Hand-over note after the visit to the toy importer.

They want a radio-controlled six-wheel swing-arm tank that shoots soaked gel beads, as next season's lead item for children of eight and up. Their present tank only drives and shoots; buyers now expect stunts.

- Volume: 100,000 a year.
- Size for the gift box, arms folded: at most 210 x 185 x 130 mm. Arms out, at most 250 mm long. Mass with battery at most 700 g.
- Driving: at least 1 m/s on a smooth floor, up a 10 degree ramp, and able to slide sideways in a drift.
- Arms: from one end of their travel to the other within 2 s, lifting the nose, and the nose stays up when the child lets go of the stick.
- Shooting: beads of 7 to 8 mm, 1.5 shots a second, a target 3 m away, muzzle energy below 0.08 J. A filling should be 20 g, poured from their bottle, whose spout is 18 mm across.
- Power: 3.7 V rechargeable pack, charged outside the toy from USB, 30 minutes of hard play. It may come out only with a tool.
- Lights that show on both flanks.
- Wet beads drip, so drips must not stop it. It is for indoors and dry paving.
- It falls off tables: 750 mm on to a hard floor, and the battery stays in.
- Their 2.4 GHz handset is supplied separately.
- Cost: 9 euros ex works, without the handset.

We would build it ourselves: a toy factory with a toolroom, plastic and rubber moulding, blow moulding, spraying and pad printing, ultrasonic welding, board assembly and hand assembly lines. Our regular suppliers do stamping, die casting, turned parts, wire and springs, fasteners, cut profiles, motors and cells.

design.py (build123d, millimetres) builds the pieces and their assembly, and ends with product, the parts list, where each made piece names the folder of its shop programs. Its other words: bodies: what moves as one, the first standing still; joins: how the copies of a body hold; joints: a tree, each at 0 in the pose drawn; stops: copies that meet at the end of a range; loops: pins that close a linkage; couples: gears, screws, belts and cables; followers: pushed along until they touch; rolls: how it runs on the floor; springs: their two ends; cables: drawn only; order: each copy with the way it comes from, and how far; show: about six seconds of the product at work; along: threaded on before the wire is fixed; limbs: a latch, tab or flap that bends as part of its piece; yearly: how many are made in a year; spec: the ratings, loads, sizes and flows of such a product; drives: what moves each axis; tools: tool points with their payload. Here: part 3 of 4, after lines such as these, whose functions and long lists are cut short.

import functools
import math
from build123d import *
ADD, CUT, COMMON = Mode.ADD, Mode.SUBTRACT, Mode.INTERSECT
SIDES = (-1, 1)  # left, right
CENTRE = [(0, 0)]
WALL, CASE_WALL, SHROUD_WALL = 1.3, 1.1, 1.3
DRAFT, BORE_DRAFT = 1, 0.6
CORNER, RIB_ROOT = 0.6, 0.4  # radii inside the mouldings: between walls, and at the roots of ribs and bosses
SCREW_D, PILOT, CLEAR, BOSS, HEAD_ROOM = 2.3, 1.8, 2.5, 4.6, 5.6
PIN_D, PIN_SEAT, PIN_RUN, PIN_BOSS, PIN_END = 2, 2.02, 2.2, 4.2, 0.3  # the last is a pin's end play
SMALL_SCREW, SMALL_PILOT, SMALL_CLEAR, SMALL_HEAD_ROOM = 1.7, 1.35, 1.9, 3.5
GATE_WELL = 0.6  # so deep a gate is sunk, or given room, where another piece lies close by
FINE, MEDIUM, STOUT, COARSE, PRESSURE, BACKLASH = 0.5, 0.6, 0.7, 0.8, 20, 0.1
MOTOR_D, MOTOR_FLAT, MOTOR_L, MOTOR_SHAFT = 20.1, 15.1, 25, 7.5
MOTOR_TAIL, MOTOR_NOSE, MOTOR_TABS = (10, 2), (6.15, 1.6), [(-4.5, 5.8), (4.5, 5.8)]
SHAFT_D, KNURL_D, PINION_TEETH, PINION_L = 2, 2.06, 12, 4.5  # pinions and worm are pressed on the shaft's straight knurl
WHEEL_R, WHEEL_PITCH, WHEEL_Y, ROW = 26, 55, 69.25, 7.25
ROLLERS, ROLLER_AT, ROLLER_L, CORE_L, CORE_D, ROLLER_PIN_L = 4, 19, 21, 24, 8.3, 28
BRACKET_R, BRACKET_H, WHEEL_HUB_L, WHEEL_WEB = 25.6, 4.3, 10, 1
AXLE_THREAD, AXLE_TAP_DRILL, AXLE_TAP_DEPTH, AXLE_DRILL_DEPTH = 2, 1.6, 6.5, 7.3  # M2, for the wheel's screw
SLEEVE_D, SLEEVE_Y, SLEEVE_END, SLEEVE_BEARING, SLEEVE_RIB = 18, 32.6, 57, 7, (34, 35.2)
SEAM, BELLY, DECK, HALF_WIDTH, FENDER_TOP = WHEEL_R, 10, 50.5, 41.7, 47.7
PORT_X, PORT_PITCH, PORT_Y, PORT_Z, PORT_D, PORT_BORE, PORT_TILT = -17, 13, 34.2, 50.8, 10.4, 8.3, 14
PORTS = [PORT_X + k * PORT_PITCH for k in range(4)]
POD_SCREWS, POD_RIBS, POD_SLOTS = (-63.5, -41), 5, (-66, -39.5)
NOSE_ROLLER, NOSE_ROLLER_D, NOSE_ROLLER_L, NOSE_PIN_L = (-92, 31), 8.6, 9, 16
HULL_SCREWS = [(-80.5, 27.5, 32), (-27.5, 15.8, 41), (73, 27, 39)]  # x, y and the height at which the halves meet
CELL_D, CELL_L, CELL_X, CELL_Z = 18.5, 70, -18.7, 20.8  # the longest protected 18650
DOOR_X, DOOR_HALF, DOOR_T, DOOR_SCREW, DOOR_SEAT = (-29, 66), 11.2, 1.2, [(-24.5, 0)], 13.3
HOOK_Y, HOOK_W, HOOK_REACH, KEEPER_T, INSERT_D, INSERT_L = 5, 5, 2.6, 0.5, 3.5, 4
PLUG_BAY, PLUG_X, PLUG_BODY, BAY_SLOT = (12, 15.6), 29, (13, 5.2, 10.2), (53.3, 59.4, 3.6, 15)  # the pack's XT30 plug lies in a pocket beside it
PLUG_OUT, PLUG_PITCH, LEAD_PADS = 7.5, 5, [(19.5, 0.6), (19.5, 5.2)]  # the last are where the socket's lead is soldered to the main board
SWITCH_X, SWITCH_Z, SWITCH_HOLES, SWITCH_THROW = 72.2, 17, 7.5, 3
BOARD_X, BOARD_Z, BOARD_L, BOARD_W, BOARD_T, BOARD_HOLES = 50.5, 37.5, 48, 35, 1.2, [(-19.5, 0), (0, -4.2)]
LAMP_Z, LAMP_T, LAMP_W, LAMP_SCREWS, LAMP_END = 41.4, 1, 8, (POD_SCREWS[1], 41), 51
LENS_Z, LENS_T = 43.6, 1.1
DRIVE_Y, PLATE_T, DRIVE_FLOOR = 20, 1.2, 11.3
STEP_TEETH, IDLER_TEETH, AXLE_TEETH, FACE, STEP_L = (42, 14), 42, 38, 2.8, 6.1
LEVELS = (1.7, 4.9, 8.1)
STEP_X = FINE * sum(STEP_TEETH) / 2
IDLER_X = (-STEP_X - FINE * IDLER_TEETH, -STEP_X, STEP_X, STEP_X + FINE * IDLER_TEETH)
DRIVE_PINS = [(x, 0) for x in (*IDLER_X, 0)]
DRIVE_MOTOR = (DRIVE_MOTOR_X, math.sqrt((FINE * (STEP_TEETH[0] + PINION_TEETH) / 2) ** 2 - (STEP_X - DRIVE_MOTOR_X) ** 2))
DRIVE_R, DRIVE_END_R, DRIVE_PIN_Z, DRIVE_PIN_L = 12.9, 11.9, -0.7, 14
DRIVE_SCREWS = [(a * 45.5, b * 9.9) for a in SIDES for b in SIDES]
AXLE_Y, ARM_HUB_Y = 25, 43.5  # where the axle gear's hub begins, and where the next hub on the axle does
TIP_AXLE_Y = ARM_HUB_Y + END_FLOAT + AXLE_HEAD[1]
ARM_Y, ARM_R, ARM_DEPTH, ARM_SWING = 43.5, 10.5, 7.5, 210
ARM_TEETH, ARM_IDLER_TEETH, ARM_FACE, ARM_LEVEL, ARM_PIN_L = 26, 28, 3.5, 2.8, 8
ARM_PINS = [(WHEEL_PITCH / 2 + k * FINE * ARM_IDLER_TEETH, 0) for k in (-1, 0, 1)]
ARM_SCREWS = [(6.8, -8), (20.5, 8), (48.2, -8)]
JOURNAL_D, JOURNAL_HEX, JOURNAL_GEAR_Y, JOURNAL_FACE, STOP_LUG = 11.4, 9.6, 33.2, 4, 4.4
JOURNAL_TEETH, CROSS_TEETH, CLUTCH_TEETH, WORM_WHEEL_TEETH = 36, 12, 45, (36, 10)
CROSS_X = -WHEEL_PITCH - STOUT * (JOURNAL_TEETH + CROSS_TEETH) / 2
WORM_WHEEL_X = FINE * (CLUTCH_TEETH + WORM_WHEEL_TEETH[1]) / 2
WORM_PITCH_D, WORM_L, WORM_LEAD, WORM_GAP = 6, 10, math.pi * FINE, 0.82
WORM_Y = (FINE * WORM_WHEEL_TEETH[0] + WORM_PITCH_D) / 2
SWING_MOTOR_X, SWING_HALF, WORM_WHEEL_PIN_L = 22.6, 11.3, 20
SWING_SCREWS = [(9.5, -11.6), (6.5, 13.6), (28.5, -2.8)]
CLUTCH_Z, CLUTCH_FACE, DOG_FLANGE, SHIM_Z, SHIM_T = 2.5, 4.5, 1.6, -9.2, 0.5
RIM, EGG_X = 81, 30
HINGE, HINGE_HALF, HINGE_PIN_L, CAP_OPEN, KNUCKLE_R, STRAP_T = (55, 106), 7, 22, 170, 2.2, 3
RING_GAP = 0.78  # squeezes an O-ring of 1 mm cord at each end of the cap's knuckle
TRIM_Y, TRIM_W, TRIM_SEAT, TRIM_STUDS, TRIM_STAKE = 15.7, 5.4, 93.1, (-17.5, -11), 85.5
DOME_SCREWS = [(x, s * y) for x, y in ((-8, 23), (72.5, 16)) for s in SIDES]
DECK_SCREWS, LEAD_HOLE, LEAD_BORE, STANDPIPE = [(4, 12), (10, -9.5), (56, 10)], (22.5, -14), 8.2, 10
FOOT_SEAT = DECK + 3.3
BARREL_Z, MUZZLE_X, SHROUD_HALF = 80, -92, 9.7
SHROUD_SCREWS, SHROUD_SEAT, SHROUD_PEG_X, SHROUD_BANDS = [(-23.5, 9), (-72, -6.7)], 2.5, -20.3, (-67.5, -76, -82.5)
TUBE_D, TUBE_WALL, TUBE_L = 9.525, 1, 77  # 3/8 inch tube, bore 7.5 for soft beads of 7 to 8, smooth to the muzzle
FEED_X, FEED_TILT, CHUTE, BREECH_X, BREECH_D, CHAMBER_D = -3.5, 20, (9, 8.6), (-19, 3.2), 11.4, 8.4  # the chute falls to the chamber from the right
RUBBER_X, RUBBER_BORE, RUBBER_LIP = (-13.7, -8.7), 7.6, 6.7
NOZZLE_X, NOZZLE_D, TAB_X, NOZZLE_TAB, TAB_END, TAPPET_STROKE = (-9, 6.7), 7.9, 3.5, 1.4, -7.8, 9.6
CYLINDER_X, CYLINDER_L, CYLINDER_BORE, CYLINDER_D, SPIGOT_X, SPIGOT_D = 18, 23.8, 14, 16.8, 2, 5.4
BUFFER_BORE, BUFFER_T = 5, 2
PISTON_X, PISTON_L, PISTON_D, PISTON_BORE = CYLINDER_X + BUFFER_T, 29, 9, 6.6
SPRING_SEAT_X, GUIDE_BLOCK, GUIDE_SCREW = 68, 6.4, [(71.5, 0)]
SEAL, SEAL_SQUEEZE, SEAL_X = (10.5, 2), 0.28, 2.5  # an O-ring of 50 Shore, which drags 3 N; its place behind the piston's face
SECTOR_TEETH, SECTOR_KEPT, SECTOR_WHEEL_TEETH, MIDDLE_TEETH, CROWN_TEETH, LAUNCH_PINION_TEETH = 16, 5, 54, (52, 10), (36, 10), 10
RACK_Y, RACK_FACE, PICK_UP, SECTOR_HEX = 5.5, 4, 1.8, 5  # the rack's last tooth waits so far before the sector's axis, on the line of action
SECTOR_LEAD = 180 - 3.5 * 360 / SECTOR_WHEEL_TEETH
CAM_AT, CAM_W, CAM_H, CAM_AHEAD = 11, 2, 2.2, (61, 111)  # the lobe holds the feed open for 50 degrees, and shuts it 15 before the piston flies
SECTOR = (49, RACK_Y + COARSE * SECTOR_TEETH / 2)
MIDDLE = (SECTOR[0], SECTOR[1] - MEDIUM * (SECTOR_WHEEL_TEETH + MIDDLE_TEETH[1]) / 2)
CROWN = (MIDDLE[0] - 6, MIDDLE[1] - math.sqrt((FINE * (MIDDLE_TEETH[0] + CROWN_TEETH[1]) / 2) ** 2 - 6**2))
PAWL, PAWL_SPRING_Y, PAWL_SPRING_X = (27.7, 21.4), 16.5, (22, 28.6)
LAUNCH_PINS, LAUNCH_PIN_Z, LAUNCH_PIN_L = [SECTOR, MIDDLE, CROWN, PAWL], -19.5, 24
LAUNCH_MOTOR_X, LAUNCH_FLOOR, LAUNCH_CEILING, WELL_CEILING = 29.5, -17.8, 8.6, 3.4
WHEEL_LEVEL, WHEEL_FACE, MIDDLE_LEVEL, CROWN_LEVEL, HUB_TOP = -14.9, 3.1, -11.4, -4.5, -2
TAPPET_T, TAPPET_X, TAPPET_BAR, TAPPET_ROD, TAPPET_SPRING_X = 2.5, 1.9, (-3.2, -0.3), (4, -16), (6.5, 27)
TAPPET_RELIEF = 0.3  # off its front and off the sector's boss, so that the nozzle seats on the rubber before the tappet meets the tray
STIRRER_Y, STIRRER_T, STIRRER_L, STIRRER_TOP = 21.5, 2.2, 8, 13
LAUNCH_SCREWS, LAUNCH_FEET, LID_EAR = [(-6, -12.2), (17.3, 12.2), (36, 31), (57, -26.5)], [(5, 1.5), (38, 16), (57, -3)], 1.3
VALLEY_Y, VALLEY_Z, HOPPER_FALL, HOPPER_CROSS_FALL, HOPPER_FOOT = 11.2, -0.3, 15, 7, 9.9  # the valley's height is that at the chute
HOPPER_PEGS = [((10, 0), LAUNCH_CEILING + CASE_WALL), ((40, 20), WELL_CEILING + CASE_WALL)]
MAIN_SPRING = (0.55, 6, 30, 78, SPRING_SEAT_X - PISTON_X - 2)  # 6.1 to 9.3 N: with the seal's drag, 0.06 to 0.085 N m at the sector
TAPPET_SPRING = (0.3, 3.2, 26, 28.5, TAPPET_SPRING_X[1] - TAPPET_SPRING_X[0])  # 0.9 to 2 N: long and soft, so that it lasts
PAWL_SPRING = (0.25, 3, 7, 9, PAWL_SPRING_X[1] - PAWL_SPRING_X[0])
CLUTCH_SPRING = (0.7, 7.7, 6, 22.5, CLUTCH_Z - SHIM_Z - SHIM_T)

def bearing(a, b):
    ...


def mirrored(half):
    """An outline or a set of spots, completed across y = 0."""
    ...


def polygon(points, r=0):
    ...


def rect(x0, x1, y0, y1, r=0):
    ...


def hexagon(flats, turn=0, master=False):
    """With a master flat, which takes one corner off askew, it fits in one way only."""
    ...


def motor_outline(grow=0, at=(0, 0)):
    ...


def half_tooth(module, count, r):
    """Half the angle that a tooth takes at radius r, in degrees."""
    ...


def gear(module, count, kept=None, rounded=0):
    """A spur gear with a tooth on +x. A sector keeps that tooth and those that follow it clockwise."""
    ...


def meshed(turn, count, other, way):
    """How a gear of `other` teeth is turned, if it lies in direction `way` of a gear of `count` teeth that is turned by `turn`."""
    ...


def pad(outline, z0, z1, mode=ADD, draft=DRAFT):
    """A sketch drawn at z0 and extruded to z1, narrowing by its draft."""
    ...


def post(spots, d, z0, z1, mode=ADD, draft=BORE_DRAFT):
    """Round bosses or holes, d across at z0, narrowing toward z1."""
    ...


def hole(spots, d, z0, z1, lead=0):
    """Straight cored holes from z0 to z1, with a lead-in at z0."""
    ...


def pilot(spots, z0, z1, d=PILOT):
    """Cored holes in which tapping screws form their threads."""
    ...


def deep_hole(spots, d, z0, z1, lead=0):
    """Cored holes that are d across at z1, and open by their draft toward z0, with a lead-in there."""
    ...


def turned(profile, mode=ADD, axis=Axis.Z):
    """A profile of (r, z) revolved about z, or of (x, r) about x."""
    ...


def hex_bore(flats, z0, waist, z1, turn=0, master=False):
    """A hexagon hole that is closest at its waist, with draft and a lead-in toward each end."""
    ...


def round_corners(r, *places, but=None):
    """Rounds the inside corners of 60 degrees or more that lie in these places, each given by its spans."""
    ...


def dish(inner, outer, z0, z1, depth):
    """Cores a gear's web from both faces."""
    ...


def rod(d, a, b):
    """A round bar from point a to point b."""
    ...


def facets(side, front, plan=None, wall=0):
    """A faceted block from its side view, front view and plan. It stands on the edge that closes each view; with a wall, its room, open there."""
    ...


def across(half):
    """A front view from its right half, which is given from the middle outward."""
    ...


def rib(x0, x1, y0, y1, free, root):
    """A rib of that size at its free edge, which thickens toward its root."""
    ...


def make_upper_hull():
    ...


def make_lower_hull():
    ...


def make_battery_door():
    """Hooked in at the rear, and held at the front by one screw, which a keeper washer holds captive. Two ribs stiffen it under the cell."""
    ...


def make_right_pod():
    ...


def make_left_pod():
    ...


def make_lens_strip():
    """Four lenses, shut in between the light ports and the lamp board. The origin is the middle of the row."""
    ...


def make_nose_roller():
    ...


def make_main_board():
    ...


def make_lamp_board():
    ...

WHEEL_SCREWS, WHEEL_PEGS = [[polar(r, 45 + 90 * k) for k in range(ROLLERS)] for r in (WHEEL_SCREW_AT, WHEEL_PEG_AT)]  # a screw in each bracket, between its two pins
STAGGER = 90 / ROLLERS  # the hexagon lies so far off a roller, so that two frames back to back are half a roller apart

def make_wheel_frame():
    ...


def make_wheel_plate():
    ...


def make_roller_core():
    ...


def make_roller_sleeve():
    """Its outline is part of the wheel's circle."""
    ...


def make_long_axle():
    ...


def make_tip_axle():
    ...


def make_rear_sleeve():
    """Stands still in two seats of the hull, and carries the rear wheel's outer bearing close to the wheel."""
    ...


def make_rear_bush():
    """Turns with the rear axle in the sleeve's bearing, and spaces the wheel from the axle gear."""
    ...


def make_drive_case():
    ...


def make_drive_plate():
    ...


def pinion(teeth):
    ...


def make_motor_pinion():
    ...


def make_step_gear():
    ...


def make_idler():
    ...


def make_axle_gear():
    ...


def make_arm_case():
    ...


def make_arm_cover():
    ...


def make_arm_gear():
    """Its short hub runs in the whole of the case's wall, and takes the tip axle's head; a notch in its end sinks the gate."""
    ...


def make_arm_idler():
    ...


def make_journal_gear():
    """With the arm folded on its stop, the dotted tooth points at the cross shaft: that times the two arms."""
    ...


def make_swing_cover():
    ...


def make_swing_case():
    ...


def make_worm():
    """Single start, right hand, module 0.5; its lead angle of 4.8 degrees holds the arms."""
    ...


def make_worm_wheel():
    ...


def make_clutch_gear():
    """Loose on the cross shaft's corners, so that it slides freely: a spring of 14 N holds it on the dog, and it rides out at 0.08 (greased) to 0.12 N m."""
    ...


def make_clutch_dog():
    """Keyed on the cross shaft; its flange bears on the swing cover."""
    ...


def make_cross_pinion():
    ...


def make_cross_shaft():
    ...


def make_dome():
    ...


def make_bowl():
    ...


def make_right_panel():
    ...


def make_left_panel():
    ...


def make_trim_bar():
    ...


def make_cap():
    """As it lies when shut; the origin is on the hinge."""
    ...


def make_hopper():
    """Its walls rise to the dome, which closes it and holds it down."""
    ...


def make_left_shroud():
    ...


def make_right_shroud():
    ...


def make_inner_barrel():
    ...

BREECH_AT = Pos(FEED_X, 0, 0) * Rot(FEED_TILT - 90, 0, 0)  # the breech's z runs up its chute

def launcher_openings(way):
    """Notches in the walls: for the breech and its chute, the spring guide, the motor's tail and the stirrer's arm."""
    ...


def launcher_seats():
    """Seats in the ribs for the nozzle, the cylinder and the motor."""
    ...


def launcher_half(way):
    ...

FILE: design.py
def make_launcher_tray():
    floor, (rod_y, rod_z), foot = LAUNCH_FLOOR, TAPPET_ROD, FOOT_SEAT - BARREL_Z
    with BuildPart() as tray:
        launcher_half(-1)
        rib(CYLINDER_X + 10, CYLINDER_X + 11.1, -9.2, -4.2, 0, -4.5)
        pad(rect(30, 37, TAPPET_BAR[1] + 0.1, TAPPET_BAR[1] + 1.2), floor - 0.2, floor + TAPPET_T, draft=0)  # the tappet's guides
        pad(rect(30, 62, TAPPET_BAR[0] - 1.2, TAPPET_BAR[0] - 0.1), floor - 0.2, floor + TAPPET_T, draft=0)
        for y0, y1 in ((TAPPET_BAR[1] + 0.1, rod_y - 0.9), (rod_y + 0.9, 7.5)):  # seat of the tappet's spring
            pad(rect(TAPPET_SPRING_X[1], TAPPET_SPRING_X[1] + 1.3, y0, y1), floor - 0.2, floor + 3, draft=0)
        rib(PAWL_SPRING_X[0] - 1.2, PAWL_SPRING_X[0] - 0.04, PAWL_SPRING_Y - 2, PAWL_SPRING_Y + 2, WHEEL_LEVEL + 3.4, floor - 0.2)
        pad(rect(PAWL_SPRING_X[0] - 0.5, PAWL_SPRING_X[0] + 3, PAWL_SPRING_Y - 0.6, PAWL_SPRING_Y + 0.6), floor - 0.2, WHEEL_LEVEL, draft=0)
        post([SECTOR, MIDDLE, PAWL], PIN_BOSS + 0.1, floor - 0.2, WHEEL_LEVEL - 0.2)
        flat = SECTOR[0] + (PIN_BOSS + 0.1) / 2 - TAPPET_RELIEF
        pad(rect(flat, flat + 1, SECTOR[1] - 2, SECTOR[1] + 2), WHEEL_LEVEL - 0.2, floor, CUT)  # clears the tappet's paddle
        post([SECTOR, MIDDLE, PAWL], PIN_BOSS + 0.1, floor - 0.2, LAUNCH_PIN_Z - CASE_WALL)
        post([CROWN], PIN_BOSS + 0.2, MIDDLE_LEVEL - 0.35, LAUNCH_PIN_Z - CASE_WALL)
        post(LAUNCH_FEET, BOSS + 0.2, floor - 0.5, foot)
        post(GUIDE_SCREW, BOSS + 0.4, -GUIDE_BLOCK / 2 - 0.5, -9.2)
        round_corners(RIB_ROOT, dict(x=(0, 61), y=(-12, 25), z=floor - CASE_WALL))
        deep_hole([SECTOR, MIDDLE, PAWL], PIN_SEAT, WHEEL_LEVEL - 0.2, LAUNCH_PIN_Z - 0.05, 0.3)
        deep_hole([CROWN], PIN_SEAT, MIDDLE_LEVEL - 0.35, LAUNCH_PIN_Z - 0.05, 0.3)
        pilot(LAUNCH_FEET, foot, foot + 7.4)
        pilot(LAUNCH_SCREWS, 0, -6)
        hole([(14, 4.6)], 2.4, floor + 0.1, floor - 2)  # drain
        add([*launcher_openings(-1), *launcher_seats()], mode=CUT)
        pilot(GUIDE_SCREW, -GUIDE_BLOCK / 2 - 0.05, -8.1)
    return tray.part


def make_launcher_lid():
    """Low and bevelled on the right, where the hopper lies over it. The four pins, led in by wide chamfers, guide it home."""
    root, end, pinned = WELL_CEILING + 0.3, LAUNCH_PIN_Z + LAUNCH_PIN_L + PIN_END, RACK_FACE / 2 + 0.15
    with BuildPart() as lid:
        launcher_half(1)
        post([CROWN, PAWL], PIN_BOSS + 0.3, root, HUB_TOP + 0.15)
        post([SECTOR], PIN_BOSS + 0.3, root, pinned)
        post(LAUNCH_PINS, PIN_BOSS + 0.3, root, end + CASE_WALL)
        round_corners(RIB_ROOT, dict(z=WELL_CEILING))
        round_corners(RIB_ROOT, dict(x=(CYLINDER_X + 17.8, CYLINDER_X + 19.3), y=(-9, 9)))
        round_corners(RIB_ROOT, dict(x=(CYLINDER_X + CYLINDER_L, SPRING_SEAT_X + 0.1), z=LAUNCH_CEILING))
        deep_hole([MIDDLE, CROWN, PAWL], PIN_SEAT, HUB_TOP + 0.15, end, 0.6)
        deep_hole([SECTOR], PIN_SEAT, pinned, end, 0.6)
        hole(LAUNCH_SCREWS, CLEAR, 0, 2)
        hole(GUIDE_SCREW, CLEAR, 0, GUIDE_BLOCK)
        for spot, top in HOPPER_PEGS:
            hole([spot], 2.5, top, top - CASE_WALL, 0.3)
        add([*launcher_openings(1), *launcher_seats()], mode=CUT)
    return lid.part


def beyond_mouth():
    """All that lies in the hopper, past the slanted mouth of the breech's chute."""
    return Solid.make_box(14, 25, 26, Plane((FEED_X - 7, VALLEY_Y - 0.1, -4))).moved(BREECH_AT.inverse())


def feed_way():
    """The beads' way down the chute."""
    with BuildPart() as way:
        pad(rect(-CHUTE[0] / 2 - 0.03, CHUTE[0] / 2 + 0.03, -CHUTE[1] / 2 - 0.03, CHUTE[1] / 2 + 0.03, 2.5), 15, 0, draft=BORE_DRAFT)
    return way.part


def breech_bore(ahead):
    """The socket that grips the barrel and the rubber, or the chamber behind it."""
    (front, rear), shoulder, socket, chamber = [x - FEED_X for x in BREECH_X], RUBBER_X[1] - FEED_X, TUBE_D / 2 - 0.03, CHAMBER_D / 2
    with BuildPart() as way:
        if ahead:
            turned([(front - 20, 0), (front - 20, socket + 0.3), (front, socket + 0.3), (front + 0.5, socket), (shoulder, socket), (shoulder, 0)], axis=Axis.X)
        else:
            turned([(shoulder, 0), (shoulder, chamber), (rear, chamber + 0.11), (rear + 20, chamber + 0.11), (rear + 20, 0)], axis=Axis.X)
    return way.part

def make_breech():
    """The origin is where the chute meets the bore."""
    (front, rear), x, y = [x - FEED_X for x in BREECH_X], CHUTE[0] / 2 + CASE_WALL, CHUTE[1] / 2 + CASE_WALL
    with BuildPart() as breech:
        add(rod(BREECH_D, (front, 0, 0), (rear, 0, 0)))
        pad(polygon([(x + 0.05, 0), (x - 0.05, y - 1.6), (x - 1.6, y), (1.6 - x, y), (0.05 - x, y - 1.6), (-x - 0.05, 0), (0.05 - x, 1.6 - y), (1.6 - x, -y), (x - 1.6, -y), (x - 0.05, 1.6 - y)]), 0, 15, draft=0)
        add([breech_bore(True), breech_bore(False), feed_way(), beyond_mouth()], mode=CUT)
    return breech.part


def make_breech_rubber():
    """Along z from the barrel's end. The nozzle seals on its mouth, and its lip holds the chambered bead until the air comes."""
    length, outside, bore, lip = RUBBER_X[1] - RUBBER_X[0], TUBE_D / 2 - 0.03, RUBBER_BORE / 2, RUBBER_LIP / 2
    with BuildPart() as rubber:
        turned([(outside, 0), (outside, length), (bore, length), (bore - 0.05, 1.2), (lip, 0.6), (lip, 0.3), (bore - 0.1, 0)])
    return rubber.part


def make_launcher_pinion():
    return pinion(LAUNCH_PINION_TEETH)


def make_nozzle():
    """Along z from its tab toward the tip. Its tail is a greased lip on the cylinder's spigot."""
    tip, tail, r, lip = TAB_X + NOZZLE_TAB - NOZZLE_X[0], TAB_X + NOZZLE_TAB - NOZZLE_X[1], NOZZLE_D / 2, SPIGOT_D / 2 + 0.1
    with BuildPart() as nozzle:
        turned([(lip, tail), (r + 0.08, tail), (r + 0.12, 0), (r, tip - 0.35), (r - 0.35, tip), (lip + 0.14, tip)])
        pad(rect(TAB_END, -3.1, -2.4, 2.4), 0, NOZZLE_TAB, draft=0)
    return nozzle.part


def cylinder_bore():
    """A sealing face, and so without draft; its floor grips the buffer, and the air leaves through the spigot."""
    bore, tip = CYLINDER_BORE / 2, SPIGOT_X - CYLINDER_X
    with BuildPart() as way:
        turned([(0, tip), (1.6, tip), (1.76, 0), (bore - 0.15, 0), (bore, BUFFER_T), (bore, CYLINDER_L - 1), (bore + 0.45, CYLINDER_L), (bore + 0.45, CYLINDER_L + 20), (0, CYLINDER_L + 20)])
    return way.part


def make_cylinder():
    """Along z from the inside of its head toward its mouth."""
    r, spigot, tip = CYLINDER_D / 2, SPIGOT_D / 2, SPIGOT_X - CYLINDER_X
    with BuildPart() as cylinder:
        turned([(0, tip), (spigot - 0.25, tip), (spigot, tip + 0.4), (spigot, -1.5), (r, -1.35), (r, CYLINDER_L - 0.05), (CYLINDER_BORE / 2 + 0.45, CYLINDER_L), (0, CYLINDER_L)])
        add(cylinder_bore(), mode=CUT)
    return cylinder.part


def spring_bore():
    with BuildPart() as bore:
        turned([(2, 0), (2, PISTON_BORE / 2 - 0.15), (PISTON_L, PISTON_BORE / 2 + 0.12), (PISTON_L + 20, PISTON_BORE / 2 + 0.12), (PISTON_L + 20, 0)], axis=Axis.X)
    return bore.part


def make_piston():
    """Along x from its face."""
    head, r, pitch, slope = CYLINDER_BORE / 2 - 0.25, PISTON_D / 2, math.pi * COARSE, math.tan(math.radians(PRESSURE))
    last, groove, (front, back) = SECTOR[0] - PISTON_X - PICK_UP, CYLINDER_BORE / 2 - SEAL[1] + SEAL_SQUEEZE, [SEAL_X + s * 0.65 * SEAL[1] for s in SIDES]
    with BuildPart() as piston:
        turned([(0, 0), (0, head - 0.3), (0.3, head), (front, head), (front + 0.05, groove), (back - 0.05, groove), (back, head), (back + 1.2, head), (back + 1.3, r), (PISTON_L, r), (PISTON_L, 0)], axis=Axis.X)
        with BuildSketch() as rack:
            add(rect(last - SECTOR_KEPT * pitch, PISTON_L, 3, RACK_Y - 1.25 * COARSE + 0.02))
            with Locations(*[(last - k * pitch, RACK_Y) for k in range(SECTOR_KEPT)]):
                add(polygon([(s * (pitch / 4 - BACKLASH / 4 - y * slope), y) for y, s in ((-1.3 * COARSE, -1), (-1.3 * COARSE, 1), (COARSE, 1), (COARSE, -1))]))
        extrude(amount=RACK_FACE / 2, both=True)
        pad(rect(12, PISTON_L, -0.8, 0.8), 3.8, 6.5, draft=0)  # fin
        add(spring_bore(), mode=CUT)
    return piston.part


def make_spring_guide():
    """Along x from the spring's seat. A screw across its block locks it in the case."""
    half = GUIDE_BLOCK / 2
    with BuildPart() as guide:
        for z in (-half, half):
            pad(rect(0, GUIDE_BLOCK, -half - 0.03, half + 0.03), 0, z)
        turned([(1, 0), (1, 2), (-23, 1.6), (-24, 1.1), (-24, 0)], axis=Axis.X)
        for z in (-half, half):
            deep_hole([(GUIDE_SCREW[0][0] - SPRING_SEAT_X, 0)], CLEAR - 0.1, z, 0, 0.3)
    return guide.part


def make_tappet():
    """It draws the nozzle back, and its stirrer, which rises through the hopper's floor, breaks the beads' arches at each shot."""
    z0, (rod_y, rod_z), x0, slot = LAUNCH_FLOOR + 0.05, TAPPET_ROD, TAPPET_X + TAPPET_RELIEF, (TAB_X - 0.05, TAB_X + NOZZLE_TAB + 0.05)
    paddle, top, blade, heel = SECTOR[0] + CAM_AT + CAM_W / 2 - TAPPET_STROKE, -BREECH_D / 2 - 0.2, STIRRER_T / 2, TAPPET_X + STIRRER_L
    with BuildPart() as tappet:
        with BuildSketch(Plane.XY.offset(z0)):
            add([rect(x0, paddle + 3, *TAPPET_BAR), polygon([(paddle, -1), (paddle + 3, -1), (paddle + 3, 12), (paddle + 1.3, 22), (paddle, 22)]), rect(x0, TAPPET_SPRING_X[0], TAPPET_BAR[0], 6)])
            add([rect(x0, TAPPET_X + TAPPET_T, 0, STIRRER_Y), rect(x0, heel, STIRRER_Y - blade - 0.15, STIRRER_Y + blade + 0.15)])
        extrude(amount=TAPPET_T)
        pad(rect(x0, TAPPET_SPRING_X[0], -1.6, 1.6), z0 + TAPPET_T, top, draft=BORE_DRAFT)
        pad(rect(x0, TAPPET_X + TAPPET_T, 0, STIRRER_Y), z0 + TAPPET_T, z0 + 6)
        add(facets(
            [(x0, z0 + TAPPET_T), (x0 + 0.15, -5), (x0 + 4.1, STIRRER_TOP), (heel - 0.3, STIRRER_TOP), (heel, z0 + TAPPET_T)],
            [(STIRRER_Y + y, z) for y, z in across([(blade - 0.15, STIRRER_TOP + 1), (blade + 0.15, z0 + TAPPET_T)])],
            [(x0 - 1, STIRRER_Y - 3), (heel - 2.9, STIRRER_Y - 3), (heel + 3.1, STIRRER_Y + 3), (x0 - 1, STIRRER_Y + 3)],  # its bevelled heel turns the beads toward the valley
        ))
        pad(rect(*slot, -3, 3), top, TAB_END - GATE_WELL, CUT, 0)  # takes the nozzle's tab, and the gate on its end
        pad(rect(slot[0] - 0.6, slot[1] + 0.6, -3, 3), top, top - 0.7, CUT, 45)
        add(rod(1.6, (TAPPET_SPRING_X[0] - 1, rod_y, rod_z), (TAPPET_SPRING_X[1] + 1.5, rod_y, rod_z)))
    return tappet.part


def make_sector():
    """Its lead tooth is cut short, to pass over the rack's second tooth."""
    with BuildPart() as sector:
        extrude(gear(COARSE, SECTOR_TEETH, SECTOR_KEPT), RACK_FACE)
        pad(rect(COARSE * SECTOR_TEETH / 2 + 0.2, 9, -1.2, 1.2), 0, RACK_FACE, CUT, 0)
        hex_bore(SECTOR_HEX + 0.02, 0, RACK_FACE, RACK_FACE, master=True)
    return sector.part


def make_sector_wheel():
    """Its hub keys the sector, and the lobe under it pulls the tappet back. The lobe's tip, which takes the gate, stays 0.7 off the tray's floor."""
    shoulder = -RACK_FACE / 2 - WHEEL_LEVEL
    with BuildSketch() as lobe:
        SlotArc(CenterArc((0, 0), CAM_AT, CAM_AHEAD[0], CAM_AHEAD[1] - CAM_AHEAD[0], mode=Mode.PRIVATE), CAM_W)
    with BuildPart() as wheel:
        extrude(gear(MEDIUM, SECTOR_WHEEL_TEETH), WHEEL_FACE)
        turned([(3.6, WHEEL_FACE), (13.8, WHEEL_FACE), (13.5, 1.5), (3.9, 1.5)], CUT)
        post(CENTRE, 6.8, 1, shoulder)
        pad(hexagon(SECTOR_HEX, master=True), shoulder, shoulder + RACK_FACE, draft=BORE_DRAFT)
        pad(lobe.sketch, 0, -CAM_H, draft=0)
        hole(CENTRE, PIN_RUN, 0, shoulder + RACK_FACE, 0.3)
    return wheel.part


def make_middle_gear():
    with BuildPart() as wheel:
        extrude(gear(FINE, MIDDLE_TEETH[0]), 2.6)
        extrude(gear(MEDIUM, MIDDLE_TEETH[1]), WHEEL_LEVEL - 0.1 - MIDDLE_LEVEL)
        dish(4, 10.9, 0, 2.6, 0.7)
        post(CENTRE, PIN_BOSS, 2.6, HUB_TOP - MIDDLE_LEVEL)
        hole(CENTRE, PIN_RUN, WHEEL_LEVEL - 0.1 - MIDDLE_LEVEL, HUB_TOP - MIDDLE_LEVEL, 0.3)
    return wheel.part


def crown_section(r):
    """A crown tooth's section at radius r: the rack that the motor's pinion rolls on there."""
    rolling = max(r * LAUNCH_PINION_TEETH / CROWN_TEETH[0], FINE * LAUNCH_PINION_TEETH / 2)
    slope = math.tan(math.acos(FINE * LAUNCH_PINION_TEETH / 2 * math.cos(math.radians(PRESSURE)) / rolling))
    half = math.pi * r / CROWN_TEETH[0] - rolling * math.radians(half_tooth(FINE, LAUNCH_PINION_TEETH, rolling)) - BACKLASH / 2
    return Plane.YZ.offset(r) * polygon([(s * (half + (q - rolling) * slope), -q - CROWN_LEVEL) for q, s in ((3.2, -1), (3.2, 1), (2.15, 1), (2.15, -1))])


def make_crown_gear():
    pitch = FINE * CROWN_TEETH[0] / 2
    tooth = loft([crown_section(pitch - 0.3), crown_section(pitch + 1)], mode=Mode.PRIVATE)
    with BuildPart() as wheel:
        post(CENTRE, 2 * pitch + 3, 0, -3.15 - CROWN_LEVEL, draft=0)
        extrude(gear(FINE, CROWN_TEETH[1]), MIDDLE_LEVEL - 0.2 - CROWN_LEVEL)
        post(CENTRE, PIN_BOSS, 1, HUB_TOP - CROWN_LEVEL)
        post(CENTRE, FINE * (CROWN_TEETH[1] + 2) + 0.3, 0, MIDDLE_LEVEL + 2.9 - CROWN_LEVEL)
        with PolarLocations(0, CROWN_TEETH[0]):
            add(tooth)
        hole(CENTRE, PIN_RUN, HUB_TOP - CROWN_LEVEL, MIDDLE_LEVEL - 0.2 - CROWN_LEVEL, 0.3)
    return wheel.part


def make_pawl():
    """Trails on the sector wheel's teeth, and stands against them when the main spring would turn it back."""
    back, y = PAWL_SPRING_X[1] - PAWL[0], PAWL_SPRING_Y - PAWL[1]
    tip_x, tip_y = SECTOR[0] - MEDIUM * SECTOR_WHEEL_TEETH / 2 - PAWL[0], SECTOR[1] - PAWL[1]
    with BuildPart() as pawl:
        pad(polygon([(-1.5, -1), (back, y + 1.8), (back, y - 1.8), (tip_x - 1.6, tip_y - 0.75), (tip_x, tip_y - 0.25), (tip_x, tip_y + 0.1), (tip_x - 1.2, tip_y + 1.6), (1.9, 0)]), 0, 3, draft=0)
        post(CENTRE, PIN_BOSS + 0.3, 0, HUB_TOP - WHEEL_LEVEL)
        add(rod(2.2, (back + 0.5, y, 1.5), (back - 3, y, 1.5)))
        hole(CENTRE, PIN_RUN, 0, HUB_TOP - WHEEL_LEVEL, 0.3)
    return pawl.part


def coil(wire, outside, coils, free, fitted):
    with BuildPart() as spring:
        with BuildSketch():
            Circle(outside / 2)
            Circle(outside / 2 - wire, mode=CUT)
        extrude(amount=fitted)
    return spring.part


def make_main_spring():
    return coil(*MAIN_SPRING)


def make_tappet_spring():
    return coil(*TAPPET_SPRING)


def make_pawl_spring():
    return coil(*PAWL_SPRING)


def make_clutch_spring():
    return coil(*CLUTCH_SPRING)


# Bought parts
def make_motor():
    with BuildPart() as motor:
        pad(motor_outline(), 0, -MOTOR_L, draft=0)
        post(CENTRE, MOTOR_NOSE[0], 0, MOTOR_NOSE[1], draft=0)
        post(CENTRE, MOTOR_TAIL[0], -MOTOR_L, -MOTOR_L - MOTOR_TAIL[1], draft=0)
        with Locations(*[(x, y, -MOTOR_L - 1.25) for x, y in MOTOR_TABS]):
            Box(2, 0.4, 2.5)
        hole(CENTRE, 2.05, MOTOR_NOSE[1], -MOTOR_L)
    return motor.part


def make_motor_shaft():
    with BuildPart() as shaft:
        post(CENTRE, SHAFT_D, 0.05 - MOTOR_L, MOTOR_SHAFT, draft=0)
        post(CENTRE, KNURL_D, MOTOR_NOSE[1] + 0.9, MOTOR_SHAFT - 0.5, draft=0)  # the knurl is drawn smooth, at its ridges
    return shaft.part


def make_battery():
    with BuildPart() as pack:
        post(CENTRE, CELL_D, 0, CELL_L, draft=0)
        fillet(pack.edges().filter_by(GeomType.CIRCLE), 0.8)
    return pack.part


def make_battery_socket():
    length, thick, high = PLUG_BODY
    with BuildPart() as socket:
        pad(rect(0, length, -thick / 2, thick / 2), -high / 2, high / 2, draft=0)
        pad(rect(0, 5, -1.82, 1.82), -4.32, 4.32, CUT, 0)
    return socket.part


def make_battery_plug():
    _, thick, high = PLUG_BODY
    with BuildPart() as plug:
        pad(rect(-PLUG_OUT, 0, -thick / 2, thick / 2), -high / 2, high / 2, draft=0)
        pad(rect(0, 5, -1.8, 1.8), -4.3, 4.3, draft=0)
    return plug.part


def make_switch():
    with BuildPart() as switch:
        pad(rect(-2.85, 2.85, -SWITCH_HOLES - 2.3, SWITCH_HOLES + 2.3), 0, 0.5, draft=0)
        pad(rect(-2.85, 2.85, -5.1, 5.1), 0.5, 5, draft=0)
        with Locations(*[(0, y, 6.5) for y in (-3, 0, 3)]):
            Box(1.5, 0.4, 3)
        pad(rect(-1.55, 1.55, -1.5 - SWITCH_THROW / 2, 1.5 + SWITCH_THROW / 2), 0, 2.05, CUT, 0)
        hole(mirrored([(0, SWITCH_HOLES)]), CLEAR, 0, 1)
    return switch.part


def make_switch_knob():
    with BuildPart() as knob:
        pad(rect(-1.5, 1.5, -1.5, 1.5), 2, BELLY - 1 - SWITCH_Z, draft=0)
    return knob.part


def make_screw(length, d=SCREW_D, head=4.4, height=1.9):
    with BuildPart() as screw:
        turned([(0, -length), (0.25, -length), (d / 2, 0.8 * d - length), (d / 2, 0), (head / 2, 0), (head / 2, 0.58 * height), (head / 3, height), (0, height)])
        for turn in (0, 90):
            with Locations(Location((0, 0, height), (0, 0, turn))):
                Box(d, 0.5, height, mode=CUT)
    return screw.part


def machine_screw(d, length, head):
    """head: its profile, from the rim of the face that bears to the top."""
    height = head[-1][1]
    with BuildPart() as screw:
        turned([(0, -length), (0.38 * d, -length), (d / 2, 0.12 * d - length), (d / 2, 0), *head, (0, height)])
        for turn in (0, 90):
            with Locations(Location((0, 0, height), (0, 0, turn))):
                Box(d, 0.5, height, mode=CUT)
    return screw.part


def make_wheel_screw():
    return machine_screw(AXLE_THREAD, 6, [(2.8, 0), (2.8, 0.5), (1.9, 0.5), (1.9, 1.1), (1.2, 1.8)])


def make_door_screw():
    return machine_screw(2.5, 6, [(2.5, 0), (2.5, 0.94), (1.45, 2.1)])


def make_ring(bore, outside, z0, z1):
    with BuildPart() as ring:
        turned([(bore / 2, z0), (outside / 2, z0), (outside / 2, z1), (bore / 2, z1)])
    return ring.part


def make_pin(length):
    with BuildPart() as pin:
        post(CENTRE, PIN_D, 0, length, draft=0)
        chamfer(pin.edges().filter_by(GeomType.CIRCLE), 0.2)
    return pin.part


def make_o_ring(bore, cord):
    with BuildPart() as ring:
        Torus((bore + cord) / 2, cord / 2)
    return ring.part


# Where the copies lie
def frame(origin, x, z):
    return Location(Plane(origin, x_dir=x, z_dir=z))


def at(spot, z, turn=0):
    return Pos(spot[0], spot[1], z) * Rot(0, 0, turn)


def nearest(turn, step, wanted):
    """The angle nearest to `wanted` among those that lie whole steps from `turn`."""
    return turn + step * round((wanted - turn) / step)


FLIP, ALONG_X = Rot(180, 0, 0), frame((0, 0, 0), (0, 1, 0), (1, 0, 0))
DRIVES = {s: frame((0, s * DRIVE_Y, SEAM), (-s, 0, 0), (0, s, 0)) for s in SIDES}
ARMS = {s: frame((-WHEEL_PITCH, s * ARM_Y, SEAM), (1, 0, 0), (0, s, 0)) for s in SIDES}
SWING = frame((CROSS_X, 0, SEAM), (1, 0, 0), (0, -1, 0))
LAUNCHER = Pos(0, 0, BARREL_Z)
CAP_AT = Pos(HINGE[0], 0, HINGE[1]) * Rot(0, CAP_OPEN, 0)
SHROUD_AT = frame((0, 0, BARREL_Z), (1, 0, 0), (0, -1, 0))
WHEEL_TURNS = {-1: (49, 39, 47), 1: (47, 85, 27)}

# The wheel drive's gears are turned so that their teeth mesh, from the middle step gear outward.
STEP_TURN = meshed(0, *STEP_TEETH, 0)
PINION_TURN = meshed(STEP_TURN, STEP_TEETH[0], PINION_TEETH, bearing((STEP_X, 0), DRIVE_MOTOR))
INNER_TURNS = {way: meshed(0, STEP_TEETH[1], IDLER_TEETH, way) for way in (180, 0)}
OUTER_TURNS = {way: meshed(turn, IDLER_TEETH, IDLER_TEETH, way) for way, turn in INNER_TURNS.items()}
IDLER_TURNS = (OUTER_TURNS[180], INNER_TURNS[180], INNER_TURNS[0], OUTER_TURNS[0])
AXLES, ARM_IDLERS = [], []  # a side's front, middle and rear axle, each at y = 0 with z outward; an arm's three idlers
for side in SIDES:
    base, turns = frame((0, 0, SEAM), (1, 0, 0), (0, side, 0)), WHEEL_TURNS[side]
    front, rear = [nearest(meshed(meshed(meshed(0, STEP_TEETH[1], IDLER_TEETH, way), IDLER_TEETH, IDLER_TEETH, way), IDLER_TEETH, AXLE_TEETH, way), 360 / AXLE_TEETH, wanted) for way, wanted in ((180, turns[0]), (0, turns[2]))]
    turn, count = front, ARM_TEETH
    for spot in ARM_PINS:
        turn, count = meshed(turn, count, ARM_IDLER_TEETH, 0), ARM_IDLER_TEETH
        ARM_IDLERS.append(ARMS[side] * at(spot, ARM_LEVEL, turn))
    middle = nearest(meshed(turn, count, ARM_TEETH, 0), 360 / ARM_TEETH, turns[1])
    AXLES += [base * at((x, 0), 0, turn) for x, turn in ((-WHEEL_PITCH, front), (0, middle), (WHEEL_PITCH, rear))]
HULL_AXLES, ARM_AXLES_AT, TIP_AXLES, REAR_AXLES = [AXLES[k] for k in (0, 2, 3, 5)], [AXLES[k] for k in (0, 1, 3, 4)], AXLES[1::3], AXLES[2::3]
ROWS = [place * Pos(0, 0, WHEEL_Y) * way * Rot(0, 0, -STAGGER) for place in AXLES for way in (Location(), FLIP)]
ROLLER_PLACES = [row * Rot(0, 0, 360 * k / ROLLERS) * Pos(ROLLER_AT, 0, ROW) * Rot(90, 0, 0) for row in ROWS for k in range(ROLLERS)]

CROSS_TURN = meshed(0, JOURNAL_TEETH, CROSS_TEETH, 180)
WORM_WHEEL_TURN = nearest(meshed(CROSS_TURN, CLUTCH_TEETH, WORM_WHEEL_TEETH[1], 0), 360 / WORM_WHEEL_TEETH[1], 90)
SWING_MOTOR = SWING * frame((SWING_MOTOR_X, WORM_Y, 0), (0, 0, -1), (-1, 0, 0))
WORM_Z = MOTOR_NOSE[1] + 0.2
WORM_TURN = 90 - 360 * (SWING_MOTOR_X - WORM_Z - WORM_WHEEL_X - math.radians(90 - WORM_WHEEL_TURN) * FINE * WORM_WHEEL_TEETH[0] / 2) / WORM_LEAD

MIDDLE_TURN = meshed(SECTOR_LEAD, SECTOR_WHEEL_TEETH, MIDDLE_TEETH[1], 270)
CROWN_TURN = meshed(MIDDLE_TURN, MIDDLE_TEETH[0], CROWN_TEETH[1], bearing(MIDDLE, CROWN))
LAUNCH_MOTOR = LAUNCHER * frame((LAUNCH_MOTOR_X, CROWN[1], 0), (0, -1, 0), (1, 0, 0))
LAUNCH_PINION_TURN = 90 + 180 / LAUNCH_PINION_TEETH + (180 - CROWN_TURN) * CROWN_TEETH[0] / LAUNCH_PINION_TEETH
MOTORS = [*[DRIVES[s] * at(DRIVE_MOTOR, 0, 180) for s in SIDES], SWING_MOTOR, LAUNCH_MOTOR]
LAMPS = [Pos(0, s * PORT_Y, LAMP_Z) for s in SIDES]
PLUG_AT = (PLUG_X, PLUG_BAY[1] - 0.3 - PLUG_BODY[1] / 2, BELLY + DOOR_T + PLUG_BODY[2] / 2)

SCREWS = {  # by length
    6: [
        *[ARMS[s] * at(spot, ARM_DEPTH + PLATE_T) for s in SIDES for spot in ARM_SCREWS],
        *[at((POD_SCREWS[0], s * PORT_Y), FENDER_TOP - WALL) * FLIP for s in SIDES],
        *[at((LAMP_SCREWS[1], s * PORT_Y), LAMP_Z) * FLIP for s in SIDES],
        *[at((BOARD_X + x, y), BOARD_Z + BOARD_T) for x, y in BOARD_HOLES],
        *[at(spot, SWITCH_Z + 0.5) for spot in mirrored([(SWITCH_X, SWITCH_HOLES)])],
        *[LAUNCHER * at(spot, LID_EAR) for spot in LAUNCH_SCREWS],
    ],
    8: [
        *[DRIVES[s] * at(spot, 0) * FLIP for s in SIDES for spot in DRIVE_SCREWS],
        *[at(spot, z - WALL) * FLIP for x, y, z in HULL_SCREWS for spot in mirrored([(x, y)])],
        *[at(spot, RIM - WALL) * FLIP for spot in DOME_SCREWS],
        *[at(spot, DECK - WALL) * FLIP for spot in DECK_SCREWS],
        *[at(spot, FOOT_SEAT - 1.2) * FLIP for spot in LAUNCH_FEET],
    ],
    12: [at((POD_SCREWS[1], s * PORT_Y), LAMP_Z) * FLIP for s in SIDES],
    18: [SWING * at(spot, SWING_HALF) for spot in SWING_SCREWS],
}

if __name__ == "__main__":
    screw = {length: make_screw(length) for length in SCREWS}
    pin = {length: make_pin(length) for length in (ARM_PIN_L, NOSE_PIN_L, DRIVE_PIN_L, WORM_WHEEL_PIN_L, HINGE_PIN_L, LAUNCH_PIN_L, ROLLER_PIN_L)}
    wheel_frame, wheel_plate, roller_core, roller_sleeve = make_wheel_frame(), make_wheel_plate(), make_roller_core(), make_roller_sleeve()
    long_axle, tip_axle, rear_sleeve, rear_bush, wheel_screw = make_long_axle(), make_tip_axle(), make_rear_sleeve(), make_rear_bush(), make_wheel_screw()
    drive_case, drive_plate, step_gear, idler, axle_gear = make_drive_case(), make_drive_plate(), make_step_gear(), make_idler(), make_axle_gear()
    arm_case, arm_cover, arm_gear, arm_idler, journal_gear = make_arm_case(), make_arm_cover(), make_arm_gear(), make_arm_idler(), make_journal_gear()
    motor, motor_shaft, motor_pinion, cross_pinion = make_motor(), make_motor_shaft(), make_motor_pinion(), make_cross_pinion()
    lens_strip, lamp_board, trim_bar, hinge_ring, small_screw = make_lens_strip(), make_lamp_board(), make_trim_bar(), make_o_ring(PIN_D, 1), make_screw(6, SMALL_SCREW, 3.2, 1.41)
    assembly = Compound(children=[
        Pos(0, 0, 0) * make_lower_hull(),  # Lower hull-1
        Pos(0, 0, 0) * make_upper_hull(),  # Upper hull-1
        Pos(0, 0, 0) * make_left_pod(),  # Left pod-1
        Pos(0, 0, 0) * make_right_pod(),  # Right pod-1
        *[at((sum(PORTS) / 4, s * PORT_Y), LENS_Z, 90 - 90 * s) * lens_strip for s in SIDES],  # Lens strip
        *[place * lamp_board for place in LAMPS],  # Lamp board
        Pos(BOARD_X, 0, BOARD_Z) * make_main_board(),  # Main board-1
        Pos(0, 0, BELLY) * make_battery_door(),  # Battery door-1
        at(DOOR_SCREW[0], DOOR_SEAT - CASE_WALL) * FLIP * make_door_screw(),  # Door screw-1
        at(DOOR_SCREW[0], DOOR_SEAT) * make_ring(2.5, 5.5, 0, KEEPER_T),  # Door keeper-1
        at(DOOR_SCREW[0], DOOR_SEAT + KEEPER_T) * FLIP * make_ring(2.5, INSERT_D, -INSERT_L, 0),  # Door insert-1
        Pos(CELL_X, 0, CELL_Z) * ALONG_X * make_battery(),  # Battery-1
        Pos(*PLUG_AT) * make_battery_plug(),  # Battery plug-1
        Pos(*PLUG_AT) * make_battery_socket(),  # Battery socket-1
        Pos(SWITCH_X, 0, SWITCH_Z) * make_switch(),  # Switch-1
        Pos(SWITCH_X, -SWITCH_THROW / 2, SWITCH_Z) * make_switch_knob(),  # Switch knob-1
        Pos(NOSE_ROLLER[0], 0, NOSE_ROLLER[1]) * Rot(90, 0, 0) * make_nose_roller(),  # Nose roller-1
        Pos(NOSE_ROLLER[0], NOSE_PIN_L / 2, NOSE_ROLLER[1]) * Rot(90, 0, 0) * pin[NOSE_PIN_L],  # Nose pin-1
        *[place * motor for place in MOTORS],  # Motor
        *[place * motor_shaft for place in MOTORS],  # Motor shaft
        *[DRIVES[s] * at(DRIVE_MOTOR, LEVELS[0] + 0.1, PINION_TURN) * motor_pinion for s in SIDES],  # Motor pinion
        LAUNCH_MOTOR * at((0, 0), WORM_Z + 0.6, LAUNCH_PINION_TURN) * make_launcher_pinion(),  # Launcher pinion-1
        *[DRIVES[s] * drive_plate for s in SIDES],  # Drive plate
        *[DRIVES[s] * drive_case for s in SIDES],  # Drive case
        *[DRIVES[s] * at(spot, DRIVE_PIN_Z) * pin[DRIVE_PIN_L] for s in SIDES for spot in DRIVE_PINS],  # Drive pin
        *[DRIVES[s] * at((x, 0), z, turn) * step_gear for s in SIDES for x, z, turn in ((STEP_X, LEVELS[0], STEP_TURN), (0, LEVELS[1], 0))],  # Step gear
        *[DRIVES[s] * at((x, 0), LEVELS[2], turn) * idler for s in SIDES for x, turn in zip(IDLER_X, IDLER_TURNS)],  # Idler
        *[place * Pos(0, 0, DRIVE_Y + LEVELS[2]) * axle_gear for place in HULL_AXLES],  # Axle gear
        *[place * Pos(0, 0, AXLE_Y) * long_axle for place in HULL_AXLES],  # Long axle
        *[place * Pos(0, 0, TIP_AXLE_Y) * tip_axle for place in TIP_AXLES],  # Tip axle
        *[place * Pos(0, 0, SLEEVE_Y) * rear_sleeve for place in REAR_AXLES],  # Rear sleeve
        *[place * Pos(0, 0, ARM_HUB_Y) * rear_bush for place in REAR_AXLES],  # Rear bush
        *[ARMS[s] * arm_case for s in SIDES],  # Arm case
        *[ARMS[s] * Pos(0, 0, ARM_DEPTH) * arm_cover for s in SIDES],  # Arm cover
        *[ARMS[s] * Pos(0, 0, JOURNAL_GEAR_Y - ARM_Y) * journal_gear for s in SIDES],  # Journal gear
        *[ARMS[s] * at(spot, 1) * pin[ARM_PIN_L] for s in SIDES for spot in ARM_PINS],  # Arm pin
        *[place * arm_idler for place in ARM_IDLERS],  # Arm idler
        *[place * Pos(0, 0, ARM_Y + ARM_LEVEL) * arm_gear for place in ARM_AXLES_AT],  # Arm gear
        *[row * wheel_frame for row in ROWS],  # Wheel frame
        *[row * Pos(0, 0, ROW) * wheel_plate for row in ROWS],  # Wheel plate
        *[place * roller_core for place in ROLLER_PLACES],  # Roller core
        *[place * roller_sleeve for place in ROLLER_PLACES],  # Roller sleeve
        *[place * Pos(0, 0, -ROLLER_PIN_L / 2) * pin[ROLLER_PIN_L] for place in ROLLER_PLACES],  # Roller pin
        *[place * Pos(0, 0, WHEEL_Y + WHEEL_HUB_L) * wheel_screw for place in AXLES],  # Wheel screw
        *[row * at(spot, ROW + CASE_WALL) * small_screw for row in ROWS for spot in WHEEL_SCREWS],  # Bracket screw
        SWING * make_swing_case(),  # Swing case-1
        SWING * make_swing_cover(),  # Swing cover-1
        SWING_MOTOR * at((0, 0), WORM_Z, WORM_TURN) * make_worm(),  # Worm-1
        SWING * at((WORM_WHEEL_X, 0), -1.5, WORM_WHEEL_TURN) * make_worm_wheel(),  # Worm wheel-1
        SWING * at((WORM_WHEEL_X, 0), -WORM_WHEEL_PIN_L / 2) * pin[WORM_WHEEL_PIN_L],  # Worm wheel pin-1
        SWING * at((0, 0), CLUTCH_Z, CROSS_TURN) * make_clutch_gear(),  # Clutch gear-1
        SWING * at((0, 0), CLUTCH_Z + CLUTCH_FACE, CROSS_TURN) * make_clutch_dog(),  # Clutch dog-1
        SWING * Pos(0, 0, SHIM_Z + SHIM_T) * make_clutch_spring(),  # Clutch spring-1
        SWING * Pos(0, 0, SHIM_Z) * make_ring(6.04, 12, 0, SHIM_T),  # Clutch shim-1

        SWING * Rot(0, 0, CROSS_TURN) * make_cross_shaft(),  # Cross shaft-1
        *[SWING * Rot(0, 0, CROSS_TURN) * way * Pos(0, 0, JOURNAL_GEAR_Y - 0.2) * cross_pinion for way in (Location(), FLIP)],  # Cross pinion
        Pos(0, 0, 0) * make_bowl(),  # Turret bowl-1
        Pos(0, 0, 0) * make_dome(),  # Turret dome-1
        Pos(0, 0, 0) * make_left_panel(),  # Left panel-1
        Pos(0, 0, 0) * make_right_panel(),  # Right panel-1
        *[Pos(0, s * TRIM_Y, 0) * trim_bar for s in SIDES],  # Trim bar
        CAP_AT * make_cap(),  # Cap-1
        Pos(HINGE[0], HINGE_PIN_L / 2, HINGE[1]) * Rot(90, 0, 0) * pin[HINGE_PIN_L],  # Hinge pin-1
        *[Pos(HINGE[0], s * (HINGE_HALF + RING_GAP / 2), HINGE[1]) * Rot(90, 0, 0) * hinge_ring for s in SIDES],  # Hinge ring
        LAUNCHER * make_hopper(),  # Hopper-1
        SHROUD_AT * make_left_shroud(),  # Left shroud-1
        SHROUD_AT * make_right_shroud(),  # Right shroud-1
        LAUNCHER * Pos(RUBBER_X[0] - TUBE_L, 0, 0) * ALONG_X * make_inner_barrel(),  # Inner barrel-1
        LAUNCHER * make_launcher_tray(),  # Launcher tray-1
        LAUNCHER * make_launcher_lid(),  # Launcher lid-1
        LAUNCHER * BREECH_AT * make_breech(),  # Breech-1
        LAUNCHER * Pos(RUBBER_X[0], 0, 0) * ALONG_X * make_breech_rubber(),  # Breech rubber-1
        LAUNCHER * frame((TAB_X + NOZZLE_TAB, 0, 0), (0, 0, 1), (-1, 0, 0)) * make_nozzle(),  # Nozzle-1
        LAUNCHER * make_tappet(),  # Tappet-1
        LAUNCHER * Pos(TAPPET_SPRING_X[0], *TAPPET_ROD) * ALONG_X * make_tappet_spring(),  # Tappet spring-1
        LAUNCHER * Pos(CYLINDER_X, 0, 0) * ALONG_X * make_cylinder(),  # Cylinder-1
        LAUNCHER * Pos(CYLINDER_X, 0, 0) * ALONG_X * make_ring(BUFFER_BORE, CYLINDER_BORE, 0, BUFFER_T),  # Buffer-1
        LAUNCHER * Pos(PISTON_X, 0, 0) * make_piston(),  # Piston-1
        LAUNCHER * Pos(PISTON_X + SEAL_X, 0, 0) * ALONG_X * make_o_ring(*SEAL),  # Piston seal-1
        LAUNCHER * Pos(PISTON_X + 2, 0, 0) * ALONG_X * make_main_spring(),  # Main spring-1
        LAUNCHER * Pos(SPRING_SEAT_X, 0, 0) * make_spring_guide(),  # Spring guide-1
        LAUNCHER * at(GUIDE_SCREW[0], GUIDE_BLOCK / 2 + 1.3) * screw[12],  # Guide screw-1
        *[LAUNCHER * at(spot, LAUNCH_PIN_Z) * pin[LAUNCH_PIN_L] for spot in LAUNCH_PINS],  # Launcher pin
        LAUNCHER * at(SECTOR, WHEEL_LEVEL, SECTOR_LEAD) * make_sector_wheel(),  # Sector wheel-1
        LAUNCHER * at(SECTOR, -RACK_FACE / 2, SECTOR_LEAD) * make_sector(),  # Sector-1
        LAUNCHER * at(MIDDLE, MIDDLE_LEVEL, MIDDLE_TURN) * make_middle_gear(),  # Middle gear-1
        LAUNCHER * at(CROWN, CROWN_LEVEL, CROWN_TURN) * make_crown_gear(),  # Crown gear-1
        LAUNCHER * at(PAWL, WHEEL_LEVEL) * make_pawl(),  # Pawl-1
        LAUNCHER * Pos(PAWL_SPRING_X[0], PAWL_SPRING_Y, WHEEL_LEVEL + 1.5) * ALONG_X * make_pawl_spring(),  # Pawl spring-1
        *[SHROUD_AT * at(spot, -SHROUD_SEAT) * FLIP * small_screw for spot in SHROUD_SCREWS],  # Shroud screw
        *[place * screw[6] for place in SCREWS[6]],  # Short screw
        *[place * screw[8] for place in SCREWS[8]],  # Screw
        *[place * screw[12] for place in SCREWS[12]],  # Pod screw
        *[place * screw[18] for place in SCREWS[18]],  # Long screw
    ])

BLACK, PURPLE, VIOLET, NATURAL = "#1b1b1f plastic", "#6a3fd0 plastic", "#9b5fc8 rubber", "#eeeae0 plastic"
POM, NYLON = "acetal (POM)", "PA6"
MADE = [
    ("ABS", BLACK, "Lower hull, Upper hull, Left pod, Right pod, Battery door, Drive plate, Drive case, Arm case, Arm cover, Wheel frame, Wheel plate, Swing case, Swing cover, Turret bowl, Turret dome, Left shroud, Right shroud, Breech"),
    ("ABS", PURPLE, "Nose roller, Rear sleeve, Trim bar, Cap, Hopper"),
    ("ABS", NATURAL, "Launcher tray, Launcher lid, Cylinder"),
    ("PC", "#4c4f58 plastic", "Left panel, Right panel"),
    ("PC", "#e6e6f2 plastic", "Lens strip"),
    ("PP", "white plastic", "Roller core"),
    ("TPE", VIOLET, "Roller sleeve"),
    ("TPE", "black rubber", "Breech rubber"),
    ("bolt steel 23MnB4", "zinc steel", "Long axle, Tip axle"),
    (POM, NATURAL, "Motor pinion, Launcher pinion, Step gear, Idler, Axle gear, Rear bush, Journal gear, Arm idler, Arm gear, Worm wheel, Clutch gear, Nozzle, Tappet, Piston, Spring guide, Sector wheel, Crown gear, Pawl"),
    (NYLON, NATURAL, "Clutch dog, Cross pinion, Sector, Middle gear"),
    ("brass C360", "brass", "Worm"),
    ("steel C45", "zinc steel", "Cross shaft"),
    ("aluminium 6063-T6", "aluminium", "Inner barrel"),
    ("spring steel", "steel", "Main spring, Clutch spring"),
    ("stainless steel 304", "steel", "Tappet spring, Pawl spring"),
    ("FR4", "green plastic", "Main board, Lamp board"),
]
MOTOR_NAME = "130 brushed motor 3.7 V 14000 rpm 1.5 W, 2 A stalled, knurled shaft 7.5 long, with 100 nF capacitor"
SWITCH_NAME, PLUG_NAME = "panel slide switch 3 A, holes 15 apart", "XT30 two-pin connector pair, 15 A"
PIECES = {name: {"folder": name.lower().replace(" ", "_"), "material": material, "finish": finish} for material, finish, names in MADE for name in names.split(", ")}
PIECES |= {
    "Motor": {"bought": MOTOR_NAME, "material": "steel", "finish": "zinc steel", "grams": 13.2},
    "Motor shaft": {"bought": MOTOR_NAME, "material": "steel", "finish": "steel", "grams": 0.8},
    "Battery": {"bought": "18650 lithium-ion pack 3.7 V 1500 mAh 10 A, with protection board, thermistor and lead", "finish": "blue plastic", "grams": 40},
    "Battery plug": {"bought": PLUG_NAME, "finish": "yellow plastic", "grams": 0.9},
    "Battery socket": {"bought": PLUG_NAME, "finish": "yellow plastic", "grams": 0.8},
    "Switch": {"bought": SWITCH_NAME, "finish": "zinc steel", "grams": 0.8},
    "Switch knob": {"bought": SWITCH_NAME, "finish": "black plastic", "grams": 0.1},
    "Piston seal": {"bought": f"ORING {SEAL[0]}x{SEAL[1]}-50ShA", "material": "silicone"},
    "Hinge ring": {"bought": "ORING 2x1", "material": "rubber NBR"},
    "Buffer": {"bought": f"silicone washer {BUFFER_BORE} x {CYLINDER_BORE} x {BUFFER_T}, 40 Shore A", "material": "silicone", "finish": "white rubber"},
    **{name: {"bought": f"stainless pin {PIN_D} x {length}, knurled at one end", "material": "stainless steel 304"} for name, length in (("Hinge pin", HINGE_PIN_L), ("Nose pin", NOSE_PIN_L))},  # the knurl isn't drawn
    "Door screw": {"bought": "ISO7045 M2.5x6"},
    "Door keeper": {"bought": "nylon retaining washer for M2.5, 5.5 x 0.5", "material": NYLON, "finish": "white plastic"},  # its bore is drawn as the thread opens it
    "Door insert": {"bought": f"INSERT M2.5x{INSERT_L}"},
    "Clutch shim": {"bought": "shim ring DIN 988, 6 x 12 x 0.5", "material": "steel"},
    "Wheel screw": {"bought": "washer-head screw M2 x 6, cross recess, with locking patch", "material": "steel", "finish": "blackened steel", "threads": [{"male": True, "d": AXLE_THREAD, "pitch": 0.4, "from": [0, 0, 0], "to": [0, 0, -6]}]},
    **{name: {"bought": f"TAPPING {SMALL_SCREW}x6", "finish": "blackened steel"} for name in ("Shroud screw", "Bracket screw")},
    "Guide screw": {"bought": f"TAPPING {SCREW_D}x12"},
    **{name: {"bought": f"TAPPING {SCREW_D}x{length}"} for name, length in zip(("Short screw", "Screw", "Pod screw", "Long screw"), SCREWS)},
    **{name: {"bought": f"ISO2338 {PIN_D}x{length}"} for name, length in (("Arm pin", ARM_PIN_L), ("Drive pin", DRIVE_PIN_L), ("Worm wheel pin", WORM_WHEEL_PIN_L), ("Launcher pin", LAUNCH_PIN_L), ("Roller pin", ROLLER_PIN_L))},
}
for name in ("Left panel", "Right panel", "Trim bar"):
    PIECES[name]["set"] = True


def copies(piece, first, count=1):
    return [f"{piece}-{k}" for k in range(first, first + count)]


def spot_of(place, local=(0, 0, 0)):
    return list((place * Pos(*local)).position)


def way_of(place, local=(0, 0, 1)):
    return list((place * Pos(*local)).position - place.position)


def hinge(name, on, members, place, axis=(0, -1, 0), **more):
    BODIES[name] = members
    JOINTS.append({"name": name, "type": "hinge", "on": on, "moves": name, "at": spot_of(place), "axis": list(axis), **more})


def mesh(follows, drive, ratio, *between):
    COUPLES.append({"follows": follows, "drive": drive, "ratio": ratio, "between": list(between)})


def put(members, way=None, travel=30, **more):
    return {"put": [members] if isinstance(members, str) else members, **({"from": list(way), "travel": travel} if way else {}), **more}


def group(name, *steps):
    return {"group": name, "steps": list(steps)}


UP, DOWN, LEFT, RIGHT, FORE, AFT = (0, 0, 1), (0, 0, -1), (0, -1, 0), (0, 1, 0), (-1, 0, 0), (1, 0, 0)
BODIES, JOINTS, LOOPS, COUPLES, ORDER, TYRES = {"hull": ["Lower hull-1"]}, [], [], [], [], []
